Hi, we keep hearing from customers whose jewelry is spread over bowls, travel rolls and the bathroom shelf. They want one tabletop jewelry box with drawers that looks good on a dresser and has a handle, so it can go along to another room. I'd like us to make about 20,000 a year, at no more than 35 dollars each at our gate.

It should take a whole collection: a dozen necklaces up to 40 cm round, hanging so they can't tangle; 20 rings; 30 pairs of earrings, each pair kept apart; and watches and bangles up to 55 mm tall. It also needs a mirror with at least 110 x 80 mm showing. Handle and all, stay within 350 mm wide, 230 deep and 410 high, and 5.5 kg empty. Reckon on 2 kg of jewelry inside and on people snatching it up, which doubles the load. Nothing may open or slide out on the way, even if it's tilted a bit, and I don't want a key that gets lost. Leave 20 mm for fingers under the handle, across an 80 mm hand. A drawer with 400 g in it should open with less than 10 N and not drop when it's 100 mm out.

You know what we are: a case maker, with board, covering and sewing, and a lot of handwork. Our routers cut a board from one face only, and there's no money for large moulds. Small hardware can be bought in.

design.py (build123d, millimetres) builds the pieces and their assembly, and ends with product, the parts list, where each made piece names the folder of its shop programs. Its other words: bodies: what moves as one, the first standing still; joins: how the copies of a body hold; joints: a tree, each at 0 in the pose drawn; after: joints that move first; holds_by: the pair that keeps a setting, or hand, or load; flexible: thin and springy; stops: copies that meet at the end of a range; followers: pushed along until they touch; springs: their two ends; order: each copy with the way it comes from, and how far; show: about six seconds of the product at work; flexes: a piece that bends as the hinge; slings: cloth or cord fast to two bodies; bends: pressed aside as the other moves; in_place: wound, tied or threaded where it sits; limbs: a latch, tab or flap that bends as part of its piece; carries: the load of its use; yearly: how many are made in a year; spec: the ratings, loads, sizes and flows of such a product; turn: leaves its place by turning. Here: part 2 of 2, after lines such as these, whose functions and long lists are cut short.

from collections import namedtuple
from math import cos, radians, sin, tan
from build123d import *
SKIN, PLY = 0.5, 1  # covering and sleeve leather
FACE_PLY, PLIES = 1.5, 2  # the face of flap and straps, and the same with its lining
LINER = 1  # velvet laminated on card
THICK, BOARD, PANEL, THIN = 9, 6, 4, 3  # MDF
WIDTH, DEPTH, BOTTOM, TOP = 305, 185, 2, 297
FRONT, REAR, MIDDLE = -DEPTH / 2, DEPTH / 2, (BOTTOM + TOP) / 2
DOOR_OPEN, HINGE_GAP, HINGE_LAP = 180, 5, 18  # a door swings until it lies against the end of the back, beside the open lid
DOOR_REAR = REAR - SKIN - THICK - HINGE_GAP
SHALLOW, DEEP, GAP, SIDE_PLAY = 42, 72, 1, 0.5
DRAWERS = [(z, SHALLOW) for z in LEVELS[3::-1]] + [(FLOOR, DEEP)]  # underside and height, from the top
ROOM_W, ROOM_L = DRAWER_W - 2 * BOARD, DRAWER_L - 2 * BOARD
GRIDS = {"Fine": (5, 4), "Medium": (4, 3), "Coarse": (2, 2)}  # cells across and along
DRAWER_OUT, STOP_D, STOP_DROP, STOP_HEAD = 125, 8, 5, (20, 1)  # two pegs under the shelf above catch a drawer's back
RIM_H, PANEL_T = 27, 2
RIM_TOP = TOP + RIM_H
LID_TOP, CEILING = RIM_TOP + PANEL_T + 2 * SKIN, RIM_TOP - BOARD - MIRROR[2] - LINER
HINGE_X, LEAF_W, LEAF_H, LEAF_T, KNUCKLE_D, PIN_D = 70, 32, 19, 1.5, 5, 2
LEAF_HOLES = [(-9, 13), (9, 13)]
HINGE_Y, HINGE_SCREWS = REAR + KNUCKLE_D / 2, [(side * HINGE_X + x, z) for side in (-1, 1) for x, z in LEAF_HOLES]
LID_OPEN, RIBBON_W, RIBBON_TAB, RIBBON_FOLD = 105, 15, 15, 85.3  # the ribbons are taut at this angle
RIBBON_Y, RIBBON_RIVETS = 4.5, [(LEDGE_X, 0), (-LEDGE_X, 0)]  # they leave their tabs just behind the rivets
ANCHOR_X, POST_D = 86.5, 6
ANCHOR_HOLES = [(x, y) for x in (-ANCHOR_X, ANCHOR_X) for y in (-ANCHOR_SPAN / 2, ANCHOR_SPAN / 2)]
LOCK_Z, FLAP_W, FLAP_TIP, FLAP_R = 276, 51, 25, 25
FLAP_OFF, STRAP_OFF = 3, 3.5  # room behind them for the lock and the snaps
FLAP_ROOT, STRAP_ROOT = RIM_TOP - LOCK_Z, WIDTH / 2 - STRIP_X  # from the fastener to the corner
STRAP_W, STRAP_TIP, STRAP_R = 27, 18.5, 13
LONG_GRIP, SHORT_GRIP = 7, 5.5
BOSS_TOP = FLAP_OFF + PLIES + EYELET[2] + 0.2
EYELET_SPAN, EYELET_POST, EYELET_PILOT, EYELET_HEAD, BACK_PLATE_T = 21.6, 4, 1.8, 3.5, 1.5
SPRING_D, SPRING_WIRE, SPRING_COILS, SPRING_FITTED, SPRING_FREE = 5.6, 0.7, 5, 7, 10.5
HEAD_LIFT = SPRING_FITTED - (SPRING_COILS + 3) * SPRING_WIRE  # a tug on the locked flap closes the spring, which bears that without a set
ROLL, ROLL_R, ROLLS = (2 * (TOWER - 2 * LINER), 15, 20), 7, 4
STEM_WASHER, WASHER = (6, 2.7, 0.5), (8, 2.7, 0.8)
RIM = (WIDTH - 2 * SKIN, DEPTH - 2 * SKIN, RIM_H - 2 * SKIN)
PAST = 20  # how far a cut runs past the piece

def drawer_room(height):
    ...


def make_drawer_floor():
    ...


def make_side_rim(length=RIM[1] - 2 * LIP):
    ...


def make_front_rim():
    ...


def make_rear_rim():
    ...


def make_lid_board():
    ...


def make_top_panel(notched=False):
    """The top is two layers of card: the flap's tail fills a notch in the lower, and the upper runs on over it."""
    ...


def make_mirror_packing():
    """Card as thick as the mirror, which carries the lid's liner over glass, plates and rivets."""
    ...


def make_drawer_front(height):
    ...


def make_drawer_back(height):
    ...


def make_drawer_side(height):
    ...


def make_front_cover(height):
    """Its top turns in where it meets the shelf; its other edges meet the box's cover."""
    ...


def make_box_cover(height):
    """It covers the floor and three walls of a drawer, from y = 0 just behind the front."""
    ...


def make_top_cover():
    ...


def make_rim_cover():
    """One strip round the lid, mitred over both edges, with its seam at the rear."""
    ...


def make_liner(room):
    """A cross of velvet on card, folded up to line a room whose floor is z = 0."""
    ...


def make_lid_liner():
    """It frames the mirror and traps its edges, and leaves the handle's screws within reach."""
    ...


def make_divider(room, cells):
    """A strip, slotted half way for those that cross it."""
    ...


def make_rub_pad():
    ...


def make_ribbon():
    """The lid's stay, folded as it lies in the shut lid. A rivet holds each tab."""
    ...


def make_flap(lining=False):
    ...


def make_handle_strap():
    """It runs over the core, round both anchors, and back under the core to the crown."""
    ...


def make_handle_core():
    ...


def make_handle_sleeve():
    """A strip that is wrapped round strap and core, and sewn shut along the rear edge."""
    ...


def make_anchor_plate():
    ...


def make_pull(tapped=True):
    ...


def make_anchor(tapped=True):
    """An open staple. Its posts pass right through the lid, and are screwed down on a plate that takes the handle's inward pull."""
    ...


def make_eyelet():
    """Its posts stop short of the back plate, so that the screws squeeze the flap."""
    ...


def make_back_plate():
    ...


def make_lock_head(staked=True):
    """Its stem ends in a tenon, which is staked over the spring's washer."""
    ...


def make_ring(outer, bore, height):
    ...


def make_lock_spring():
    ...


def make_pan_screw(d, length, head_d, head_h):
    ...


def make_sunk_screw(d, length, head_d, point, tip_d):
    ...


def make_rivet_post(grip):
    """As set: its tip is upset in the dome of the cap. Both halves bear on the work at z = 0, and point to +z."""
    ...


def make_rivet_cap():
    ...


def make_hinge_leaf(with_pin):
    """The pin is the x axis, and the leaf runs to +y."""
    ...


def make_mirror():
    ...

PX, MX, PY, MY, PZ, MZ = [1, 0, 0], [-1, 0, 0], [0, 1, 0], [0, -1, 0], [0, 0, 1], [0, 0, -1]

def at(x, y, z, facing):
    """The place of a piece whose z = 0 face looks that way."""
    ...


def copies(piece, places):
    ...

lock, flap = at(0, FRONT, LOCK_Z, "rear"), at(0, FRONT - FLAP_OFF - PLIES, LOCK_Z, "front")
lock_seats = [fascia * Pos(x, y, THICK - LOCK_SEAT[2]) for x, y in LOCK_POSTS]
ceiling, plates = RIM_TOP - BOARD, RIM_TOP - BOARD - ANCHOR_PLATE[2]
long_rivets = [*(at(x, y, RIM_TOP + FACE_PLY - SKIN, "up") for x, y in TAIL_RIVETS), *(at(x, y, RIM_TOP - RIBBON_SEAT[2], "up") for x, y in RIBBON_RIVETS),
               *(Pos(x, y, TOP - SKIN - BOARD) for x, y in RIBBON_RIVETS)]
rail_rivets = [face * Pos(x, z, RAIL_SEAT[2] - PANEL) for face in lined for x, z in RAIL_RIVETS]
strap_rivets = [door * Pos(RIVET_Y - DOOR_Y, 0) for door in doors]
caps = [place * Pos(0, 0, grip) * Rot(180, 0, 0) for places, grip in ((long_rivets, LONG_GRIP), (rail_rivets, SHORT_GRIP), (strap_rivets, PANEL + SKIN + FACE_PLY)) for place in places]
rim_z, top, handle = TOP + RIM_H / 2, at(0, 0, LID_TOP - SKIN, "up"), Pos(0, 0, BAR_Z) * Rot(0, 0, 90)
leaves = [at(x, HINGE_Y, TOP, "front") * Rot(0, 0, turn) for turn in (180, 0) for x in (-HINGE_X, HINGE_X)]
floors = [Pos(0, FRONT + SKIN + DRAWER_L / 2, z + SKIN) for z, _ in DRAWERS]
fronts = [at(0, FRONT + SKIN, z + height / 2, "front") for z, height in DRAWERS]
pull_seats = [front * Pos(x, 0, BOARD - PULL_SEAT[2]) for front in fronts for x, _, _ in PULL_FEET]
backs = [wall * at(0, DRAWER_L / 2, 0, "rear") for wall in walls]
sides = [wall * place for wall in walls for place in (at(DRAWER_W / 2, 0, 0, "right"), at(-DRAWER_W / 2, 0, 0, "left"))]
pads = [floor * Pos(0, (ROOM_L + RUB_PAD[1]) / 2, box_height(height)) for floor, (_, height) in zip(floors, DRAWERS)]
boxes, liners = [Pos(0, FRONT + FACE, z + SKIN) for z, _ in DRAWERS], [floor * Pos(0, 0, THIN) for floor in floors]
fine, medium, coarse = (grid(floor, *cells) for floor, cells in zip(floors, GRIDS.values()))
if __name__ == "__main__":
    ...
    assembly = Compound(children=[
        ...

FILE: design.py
        lock * Pos(0, 0, BOSS_TOP) * make_lock_head(),  # Lock head-1
        lock * Pos(0, 0, -SPRING_FITTED) * make_lock_spring(),  # Lock spring-1
        lock * Pos(0, 0, -SPRING_FITTED - STEM_WASHER[2]) * make_ring(*STEM_WASHER),  # Stem washer-1
        *copies(make_ring(*WASHER), pull_seats + lock_seats),  # Washer
        *copies(make_pan_screw(2.5, 6, 5, 2.1), [seat * Pos(0, 0, WASHER[2]) for seat in lock_seats]),  # Lock screw

        at(0, FRONT + SKIN, rim_z, "front") * make_front_rim(),  # Front rim-1

        at(0, REAR - SKIN, rim_z, "rear") * make_rear_rim(),  # Rear rim-1
        *copies(make_side_rim(), [at(RIM[0] / 2, 0, rim_z, "right"), at(-RIM[0] / 2, 0, rim_z, "left")]),  # Side rim
        Pos(0, 0, ceiling) * make_lid_board(),  # Lid board-1
        Pos(0, 0, TOP + SKIN) * make_rim_cover(),  # Rim cover-1
        top * make_top_panel(),  # Top panel-1
        top * Pos(0, 0, PANEL_T / 2) * make_top_panel(notched=True),  # Top packing-1
        top * make_top_cover(),  # Top cover-1
        at(0, 0, CEILING + LINER, "up") * make_lid_liner(),  # Lid liner-1
        Pos(0, 0, CEILING + LINER) * make_mirror_packing(),  # Mirror packing-1
        Pos(0, 0, ceiling) * make_mirror(),  # Mirror-1
        *copies(make_ribbon(), [Pos(x, y + RIBBON_Y, TOP) for x, y in RIBBON_RIVETS]),  # Ribbon
        *copies(make_rivet_post(LONG_GRIP), long_rivets),  # Long rivet post
        *copies(make_rivet_post(SHORT_GRIP), rail_rivets + strap_rivets),  # Short rivet post
        *copies(make_rivet_cap(), caps),  # Rivet cap
        *copies(make_hinge_leaf(True), leaves[:2]),  # Case leaf
        *copies(make_hinge_leaf(False), leaves[2:]),  # Lid leaf
        *copies(make_sunk_screw(2.5, 10, 5, 3, 0.2), [leaf * Pos(x, y, LEAF_T - KNUCKLE_D / 2) for leaf in leaves for x, y in LEAF_HOLES]),  # Hinge screw
        at(0, FRONT, LOCK_Z, "front") * make_flap(),  # Flap-1
        at(0, FRONT, LOCK_Z, "front") * make_flap(lining=True),  # Flap lining-1
        flap * Rot(0, 180, 0) * make_eyelet(),  # Eyelet-1
        flap * Pos(0, 0, PLIES) * make_back_plate(),  # Back plate-1
        *copies(make_sunk_screw(2, 5, EYELET_HEAD, 0.3, 1.5), [flap * Pos(x, 0, PLIES + BACK_PLATE_T) for x in (-EYELET_SPAN / 2, EYELET_SPAN / 2)]),  # Eyelet screw
        *copies(make_anchor(), [Pos(x, 0, ceiling) * Rot(0, 0, 90) for x in (-ANCHOR_X, ANCHOR_X)]),  # Anchor
        *copies(make_anchor_plate(), [Pos(x, 0, plates) for x in (-ANCHOR_X, ANCHOR_X)]),  # Anchor plate
        *copies(make_pan_screw(3, 8, 5.7, 1.65), [at(x, y, plates, "up") for x, y in ANCHOR_HOLES]),  # Anchor screw
        handle * make_handle_strap(),  # Handle strap-1
        handle * make_handle_core(),  # Handle core-1
        handle * make_handle_sleeve(),  # Handle sleeve-1

        *copies(make_drawer_front(SHALLOW), fronts[:4]),  # Shallow front
        *copies(make_drawer_back(SHALLOW), backs[:4]),  # Shallow back
        *copies(make_drawer_side(SHALLOW), sides[:8]),  # Shallow side
        *copies(make_front_cover(SHALLOW), fronts[:4]),  # Shallow front cover
        *copies(make_box_cover(SHALLOW), boxes[:4]),  # Shallow box cover
        *copies(make_liner(drawer_room(SHALLOW)), liners[:4]),  # Shallow liner
        fronts[4] * make_drawer_front(DEEP),  # Deep front-1
        backs[4] * make_drawer_back(DEEP),  # Deep back-1
        *copies(make_drawer_side(DEEP), sides[8:]),  # Deep side
        fronts[4] * make_front_cover(DEEP),  # Deep front cover-1
        boxes[4] * make_box_cover(DEEP),  # Deep box cover-1
        liners[4] * make_liner(drawer_room(DEEP)),  # Deep liner-1
        *copies(make_drawer_floor(), floors),  # Drawer floor
        *copies(make_rub_pad(), pads),  # Rub pad
        *copies(make_pull(), [front * Pos(0, 0, -SKIN) * Rot(0, 180, 0) for front in fronts]),  # Pull
        *copies(make_pan_screw(2.5, 10, 5, 2.1), [seat * Pos(0, 0, WASHER[2]) for seat in pull_seats]),  # Pull screw
        *copies(make_divider(ROOM_W, GRIDS["Fine"][0]), fine[0]),  # Fine long divider
        *copies(make_divider(ROOM_L, GRIDS["Fine"][1]), fine[1]),  # Fine short divider
        *copies(make_divider(ROOM_W, GRIDS["Medium"][0]), medium[0]),  # Medium long divider
        *copies(make_divider(ROOM_L, GRIDS["Medium"][1]), medium[1]),  # Medium short divider
        *copies(make_divider(ROOM_W, GRIDS["Coarse"][0]), coarse[0]),  # Coarse long divider
        *copies(make_divider(ROOM_L, GRIDS["Coarse"][1]), coarse[1]),  # Coarse short divider
    ])


# The product

CREAM, PINK, VELVET, GOLD = "#f1e3da leather", "#e2a099 leather", "#e6d3c5 felt", "gold"
Unit = namedtuple("Unit", "moving joins steps")


def made(material, finish, *names, **more):
    return {name: {"folder": name.lower().replace(" ", "_"), "material": material, "finish": finish, **more} for name in names}


def each(name, last, first=1):
    return [f"{name}-{n}" for n in range(first, last + 1)]


def joined(copy, *others, by="glue"):
    return [[copy, other, by] for other in others]


def put(way, *names, travel=80):
    return {"put": list(names), "from": way, "travel": travel}


def group(name, way, first, *steps, travel=80):
    """Builds a group aside on its first copy, then puts it in."""
    return [{"group": name, "steps": [{"put": [first]}, *steps]}, put(way, f"@{name}", travel=travel)]


def drawer(n):
    """The nth drawer from the top."""
    kind, k = ("Shallow", n) if n < len(DRAWERS) else ("Deep", 1)
    front, back, front_cover, box_cover, liner = (f"{kind} {name}-{k}" for name in ("front", "back", "front cover", "box cover", "liner"))
    sides, floor, pad = each(f"{kind} side", 2 * k, 2 * k - 1), f"Drawer floor-{n}", f"Rub pad-{n}"
    joins = joined(front, *sides, front_cover) + joined(back, *sides, box_cover, pad) + joined(floor, *sides, front, back, box_cover, liner)
    steps = [put(PZ, *sides), put(MY, front), put(PY, back), put(MY, front_cover), put(PY, box_cover, travel=DEPTH), put(PZ, pad),
             put(MY, f"Pull-{n}"), *(put(PY, *each(name, 2 * n, 2 * n - 1), travel=20) for name in ("Washer", "Pull screw")), put(PZ, liner)]
    if n <= len(GRIDS):
        name, (across, along) = list(GRIDS.items())[n - 1]
        long, short = each(f"{name} long divider", along - 1), each(f"{name} short divider", across - 1)
        joins += joined(liner, *long, *short)
        steps += [put(PZ, *long), put(PZ, *short)]
    above = len(DRAWERS) + 1 - n  # the shelf over it, which takes its stops once it is in
    stops = each("Drawer stop", 2 * above, 2 * above - 1)
    return Unit([floor, *(copy for step in steps for copy in step["put"])], joins + joined(f"Shelf-{above}", *stops),
                [*group(f"drawer {n}", MY, floor, *steps, travel=DEPTH + PAST), put(PZ, *stops, travel=PAST)])

def compartment(n, hand, outward, inward):
    """The right (1) or left (2) compartment, once it is lined: its pocket and its door."""
    wall, door = f"{hand} wall-1", f"{hand} door-1"
    cover, liner, hinge, lining, strap, ply, strip, strip_cover, side_liner, ribbon = (
        f"{name}-{n}" for name in ("Door cover", "Door liner", "Door hinge", "Hinge lining", "Strap", "Strap lining", "Front strip", "Strip cover", "Side liner", "Ribbon"))
    stud, post, socket, spring, cap = (f"Snap {name}-{n}" for name in ("stud", "post", "socket", "spring", "cap"))
    (wall_rail, wall_pocket), (rail, pocket) = ([f"Hook rail-{k}", f"Chain pocket-{k}"] for k in (n, n + 2))
    posts, caps = (halves[9 + 2 * n:11 + 2 * n] for halves in (POSTS, CAPS))
    ledges, ledge_covers, rivet = each("Side ledge", 2 * n, 2 * n - 1), each("Ledge cover", 2 * n, 2 * n - 1), [POSTS[14 + n], CAPS[14 + n]]
    joins = [*(join for ledge, skin in zip(ledges, ledge_covers) for join in joined(ledge, wall, "Back-1", strip, skin)), *joined(strip_cover, strip, "Tower binding-1"),
             *joined(side_liner, wall, wall_rail, wall_pocket), *joined(ribbon, ledge_covers[1], "Lid liner-1"),
             *joined(door, cover, hinge, lining, liner), *joined("Back-1", hinge, lining), *joined(liner, rail, pocket), *joined(cover, strap),
             [strap, ply, "sew"], *joined(cap, socket, strap, by="crimp"), [stud, post, "crimp"]]
    bench = [{"put": [door]}, put(outward, *posts), put(outward, hinge), put(outward, cover), put(PY, lining),
             *group(strap, outward, strap, put(PY, ply), put(MY, cap), put(PY, socket, spring)), put(inward, rivet[0]), put(outward, rivet[1]),
             put(inward, liner), put(inward, rail), put(inward, *caps), put(inward, pocket)]
    steps = [put(outward, wall_pocket),
             {"group": door, "steps": bench}, {"put": [f"@{door}"], "path": [[0, -STRAP_OFF, 0], [80 * outward[0], 0, 0]]}]  # the snap shuts last
    return Unit([door, cover, liner, hinge, lining, strap, ply, *rivet, *posts, *caps, socket, spring, cap, rail, pocket], joins, steps)


RIMS = ["Front rim-1", "Rear rim-1", *each("Side rim", 2)]
POSTS, CAPS = each("Long rivet post", 7) + each("Short rivet post", 10), each("Rivet cap", 17)  # flap 3, lid 2, roofs 2, wall rails 4, door rails 4, straps 2
ON_FLAP = ["Flap lining-1", "Eyelet-1", "Back plate-1", *each("Eyelet screw", 2)]
SIDES = {"right door": compartment(1, "Right", PX, MX), "left door": compartment(2, "Left", MX, PX)}
STACK = {f"drawer {n}": drawer(n) for n in range(1, len(DRAWERS) + 1)}

product = {
    "name": "Five-drawer jewelry cabinet",
    "yearly": 20000,
    "pieces": {
        **made("MDF", "#e2a099 paint", "Right wall", "Left wall", "Tower floor", "Shelf"),

        **made("MDF", "MDF", "Back", "Fascia", "Front strip", "Side ledge", "Right door", "Left door", "Front rim", "Rear rim", "Side rim",
               "Lid board", "Shallow front", "Shallow back", "Shallow side", "Deep front", "Deep back", "Deep side", "Drawer floor"),
        **made("leather", CREAM, "Back cover", "Strip cover", "Ledge cover", "Door cover", "Door hinge", "Rim cover", "Top cover", "Strap", "Strap lining", "Flap",
               "Flap lining", "Handle strap", "Handle core", "Handle sleeve"),
        **made("leather", PINK, "Tower binding", "Fascia cover", "Shallow front cover", "Shallow box cover", "Deep front cover", "Deep box cover"),
        **made("card", VELVET, "Side liner", "Top liner", "Lid liner", "Shallow liner", "Deep liner"),  # bought with the velvet laminated on
        **made("felt", VELVET, "Door liner", "Roll cover", "Rub pad"),
        **made("felt", "#f1e3da felt", "Bottom sheet"),
        **made("fabric", "#e6d3c5 fabric", "Chain pocket", "Ribbon", "Hinge lining"),
        **made("card", VELVET, *(f"{name} {length} divider" for name in GRIDS for length in ("long", "short"))),  # bought flocked
        **made("PS", VELVET, "Tray"),  # bought flocked
        **made("card", "card", "Top panel", "Top packing", "Mirror packing"),
        **made("foam", "white foam", "Ring roll"),
        **made("brass C260", "brass", "Hook rail"),
        **made("steel DC01", "zinc steel", "Anchor plate"),
        **made("zinc", GOLD, "Pull", "Anchor", "Eyelet", "Back plate", "Lock base", "Drawer stop"),
        **made("zinc", GOLD, "Lock head", set=True),
        **made("stainless steel 304", "stainless steel", "Lock spring"),  # hard-drawn spring wire
        "Stem washer": {"bought": "ISO7089 M2.5"},
        "Washer": {"bought": "wide washer 2.7 x 8 x 0.8", "material": "steel", "finish": "zinc steel"},
        # the three kinds of machine screw go in with thread-locking adhesive, which joins leaves out
        "Lock screw": {"bought": "ISO7045 M2.5x6"},
        "Pull screw": {"bought": "ISO7045 M2.5x10"},
        "Anchor screw": {"bought": "ISO7380 M3x8", "finish": GOLD},
        "Hinge screw": {"bought": "WOOD 2.5x10", "finish": GOLD},
        "Eyelet screw": {"bought": "countersunk thread-forming screw M2x5, 3.5 head", "material": "steel", "finish": GOLD,
                         "threads": [{"male": True, "d": 2, "pitch": -0.4, "from": [0, 0, -0.8], "to": [0, 0, -5]}]},
        **{name: {"bought": f"8 mm single-cap tubular rivet, {part}", "material": "brass", "finish": GOLD}
           for name, part in (("Long rivet post", "post 9 long"), ("Short rivet post", "post 7 long"), ("Rivet cap", "cap"))},
        **{name: {"bought": "butt hinge 32 x 38", "material": "steel", "finish": GOLD} for name in ("Case leaf", "Lid leaf")},
        **{f"Snap {name}": {"bought": f"10 mm spring snap, {name}", "material": "brass", "finish": GOLD} for name in ("stud", "post", "socket", "cap")},
        "Snap spring": {"bought": "10 mm spring snap, socket", "material": "phosphor bronze", "finish": GOLD, "flexible": True},
        "Mirror": {"bought": "mirror glass 140 x 100 x 2, edges ground", "material": "glass", "finish": "chrome", "grams": 70},
    },
    "bodies": {
        "case": ["Back-1"],
        "lid": [*RIMS, *ON_FLAP, *POSTS[:5], *CAPS[:5], "Lid board-1", "Rim cover-1", "Top panel-1", "Top packing-1", "Top cover-1", "Lid liner-1", "Mirror packing-1", "Mirror-1", "Flap-1",
                *each("Anchor", 2), *each("Anchor plate", 2), *each("Anchor screw", 4), "Handle strap-1", "Handle core-1", "Handle sleeve-1",
                *each("Lid leaf", 2), *each("Hinge screw", 8, 5)],
        "lock": ["Lock head-1", "Stem washer-1"],
        **{name: unit.moving for name, unit in (SIDES | STACK).items()},
    },
    "joins": [
        *(join for wall in ("Right wall-1", "Left wall-1") for join in joined(wall, "Tower floor-1", *each("Shelf", 5), "Back-1", "Fascia-1", "Tower binding-1")),
        *joined("Back-1", "Back cover-1", *each("Shelf", 5)), *joined("Fascia cover-1", "Fascia-1", "Shelf-5"),
        *joined("Bottom sheet-1", "Tower binding-1", "Back cover-1", "Ledge cover-1", "Ledge cover-3"),
        *joined("Top liner-1", "Shelf-5", *each("Ring roll", ROLLS)), *([f"Ring roll-{n}", f"Roll cover-{n}", "glue"] for n in range(1, ROLLS + 1)),
        ["Lock head-1", "Stem washer-1", "stake"], ["Tray-1", "Top liner-1", "rests"],
        *joined("Lid board-1", *RIMS, "Flap-1", "Top cover-1", "Mirror-1", "Mirror packing-1", *each("Anchor plate", 2)),
        *joined(RIMS[0], *RIMS[2:]), *joined(RIMS[1], *RIMS[2:]), *joined("Rim cover-1", *RIMS),
        *joined("Top panel-1", "Top packing-1", "Top cover-1"), *joined("Lid liner-1", "Mirror packing-1", *RIMS), *([post, cap, "crimp"] for post, cap in zip(POSTS, CAPS)),
        *joined("Flap-1", "Flap lining-1", by="sew"), *joined("Handle strap-1", "Handle core-1", "Handle sleeve-1", by="sew"),
        *joined("Handle strap-1", *each("Anchor", 2), by="tie"),  # each end is wound once round its bar and sewn back
        *(join for unit in (SIDES | STACK).values() for join in unit.joins),
    ],
    "joints": [
        {"name": "lock", "type": "turn-slide", "on": "case", "moves": "lock", "at": [0, FRONT, LOCK_Z], "axis": MY, "range": {"slide": [0, HEAD_LIFT], "turn": [0, 360]},
         "holds_by": ["Lock head-1", "Lock base-1"]},
        {"name": "lid", "type": "hinge", "on": "case", "moves": "lid", "at": [0, HINGE_Y, TOP], "axis": MX, "range": [0, LID_OPEN], "after": {"lock.turn": 90, "flap": 25}, "holds_by": "hand"},
        *({"name": name, "type": "hinge", "on": "case", "moves": name, "at": [side * (WIDTH + SKIN) / 2, DOOR_REAR + HINGE_GAP / 2, MIDDLE], "axis": [0, 0, side], "range": [0, DOOR_OPEN],
           "after": {f"strap {n}": 30}, "flexes": f"Door hinge-{n}", "holds_by": "hand"} for n, name, side in zip((1, 2), SIDES, (1, -1))),
        *({"name": name, "type": "slide", "on": "case", "moves": name, "at": [0, FRONT, z], "axis": MY, "range": [0, DRAWER_OUT],
           "holds_by": [pad, shelf]} for name, (z, _), pad, shelf in zip(STACK, DRAWERS, each("Rub pad", 5), each("Shelf", 5)[::-1])),
    ],
    "limbs": [
        {"name": "flap", "of": "Flap-1", "box": [[-FLAP_W, -FLAP_W, -PAST], [FLAP_W, FLAP_ROOT - FACE_PLY, SKIN]], "at": [0, FRONT - FLAP_OFF, RIM_TOP - FACE_PLY],
         "axis": MX, "range": [0, 90], "with": ON_FLAP, "after": {"lock.turn": 90}},
        *({"name": f"strap {n}", "of": f"Strap-{n}", "box": [[-STRAP_W, -STRAP_W, -PAST], [STRAP_W, STRAP_ROOT - FACE_PLY, SKIN]],
           "at": [side * (WIDTH / 2 - FACE_PLY), FRONT - PLIES, MIDDLE], "axis": [0, 0, side], "range": [0, 90],
           "with": [f"{name}-{n}" for name in ("Strap lining", "Snap cap", "Snap socket", "Snap spring")]} for n, side in ((1, 1), (2, -1))),
    ],
    "stops": [
        {"joint": "lid", "at": 0, "between": ["Rim cover-1", "Fascia cover-1"]},
        *({"joint": name, "at": 0, "between": [f"Door cover-{n}", f"Strip cover-{n}"]} for n, name in enumerate(SIDES, 1)),
        *({"joint": name, "at": 0, "between": [cover, shelf]}
          for name, cover, shelf in zip(STACK, [*each("Shallow front cover", 4), "Deep front cover-1"], each("Shelf", 5)[::-1])),
        *({"joint": name, "at": DRAWER_OUT, "between": [liner, peg]}
          for name, liner, peg in zip(STACK, [*each("Shallow liner", 4), "Deep liner-1"], each("Drawer stop", 10)[::-2])),
    ],
    "followers": [{"joint": "lock.slide", "between": ["Lock head-1", "Lock base-1"], "toward": -1}],
    "springs": [{"copy": "Lock spring-1", "from": ["case", [0, FRONT, LOCK_Z]], "to": ["lock", [0, FRONT + SPRING_FITTED, LOCK_Z]]}],
    "bends": [[f"Snap spring-{n}", f"Snap stud-{n}"] for n in (1, 2)],
    "slings": [[ribbon, "case", "lid"] for ribbon in each("Ribbon", 2)] + [[lining, "case", name] for lining, name in zip(each("Hinge lining", 2), SIDES)],
    "order": [  # a cover's flaps are folded round its board as it goes on
        {"put": ["Right wall-1"]}, put(MX, "Tower floor-1", *each("Shelf", 5)), put(MX, "Left wall-1"), put(MY, "Tower binding-1"),
        *group("fascia", MY, "Fascia-1", put(MY, "Fascia cover-1")), put(PX, *each("Side ledge", 2)), put(MX, *each("Side ledge", 4, 3)),
        *group("back", PY, "Back-1", put(PY, "Back cover-1")),
        *(step for n in (1, 2) for step in group(f"strip {n}", MY, f"Front strip-{n}", put(MY, f"Strip cover-{n}"), put(PY, f"Snap post-{n}"), put(MY, f"Snap stud-{n}"))),
        put(PX, *each("Ledge cover", 2)), put(MX, *each("Ledge cover", 4, 3)), put(MZ, "Bottom sheet-1"),
        *group("lock", MY, "Lock base-1", put(MY, "Lock head-1"), put(PY, "Lock spring-1"), put(PY, "Stem washer-1")),
        put(PY, *each("Washer", 12, 11)), put(PY, *each("Lock screw", 2)), put(MX, *POSTS[7:9]), put(PX, *POSTS[9:11]),
        # the walls' rails are riveted while the anvil still reaches the heads in the top compartment
        *(put(way, *names) for n, way in ((1, PX), (2, MX)) for names in ([f"Side liner-{n}"], [f"Hook rail-{n}"], CAPS[5 + 2 * n:7 + 2 * n])),
        # the drawers go in from the bottom up, as their stops are put in from above
        *(step for unit in reversed(list(STACK.values())) for step in unit.steps),
        put(PZ, "Top liner-1"), *(put(PZ, f"{name}-{n}") for n in range(1, ROLLS + 1) for name in ("Ring roll", "Roll cover")), put(PZ, "Tray-1"),
        # the lid goes on with the lock's head turned and the flap bent out
        *group("lid", PZ, "Lid board-1", put(MZ, *RIMS[2:]), put(MZ, *RIMS[:2]), put(MZ, "Rim cover-1"),
               *group("flap", PZ, "Flap-1", put(PY, "Flap lining-1"), put(MY, "Eyelet-1"), put(PY, "Back plate-1"), put(PY, *each("Eyelet screw", 2))),
               put(PZ, *POSTS[:5]), put(MZ, *CAPS[:3]), put(MZ, *each("Anchor plate", 2)), put(MZ, "Mirror packing-1"), put(MZ, "Mirror-1"), put(MZ, "Lid liner-1"),
               *(step for n in (1, 2) for step in group(f"stay {n}", MZ, f"Ribbon-{n}", *(
                   {"put": [cap], "path": [[0, 0, way * PANEL], [0, -2 * RIBBON_TAB, 0]]} for cap, way in ((CAPS[2 + n], -1), (CAPS[4 + n], 1))))),
               *group("top", PZ, "Top packing-1", put(PZ, "Top panel-1"), put(PZ, "Top cover-1")),
               {"group": "handle", "steps": [{"put": each("Anchor", 2)}, {"put": ["Handle strap-1"], "in_place": "threaded"}, put(MY, "Handle core-1"),
                                             {"put": ["Handle sleeve-1"], "in_place": "wound"}]},  # sewn on the bench
               put(PZ, "@handle"), put(MZ, *each("Anchor screw", 4))),
        *(put(PY, f"Case leaf-{n}", f"Lid leaf-{n}") for n in (1, 2)), put(PY, *each("Hinge screw", 8)),
        *({"put": [post], "path": [[0, 0, -PAST], [80 * side, 0, 0]]} for post, side in zip(POSTS[5:7], (1, -1))),  # pressed into their caps with the lid open
        *(step for unit in SIDES.values() for step in unit.steps),
    ],
    "show": [
        {"move": {"lock.turn": 90}, "seconds": 0.8},
        {"move": {"flap": 25, "strap 1": 30, "strap 2": 30}, "seconds": 0.6},
        {"move": {"lid": LID_OPEN}, "seconds": 1.4},
        {"move": {name: 100 for name in SIDES}, "seconds": 1.4},
        {"move": {name: 25 * n for n, name in enumerate(STACK, 1)}, "seconds": 1.4},
    ],
    "carries": [{"on": each("Drawer floor", 5), "newtons": 20}],
    "spec": {"size": [310, 205, 368], "grams": 4990, "loads": [{"on": "Handle sleeve-1", "newtons": 200, "way": PZ}]},
}
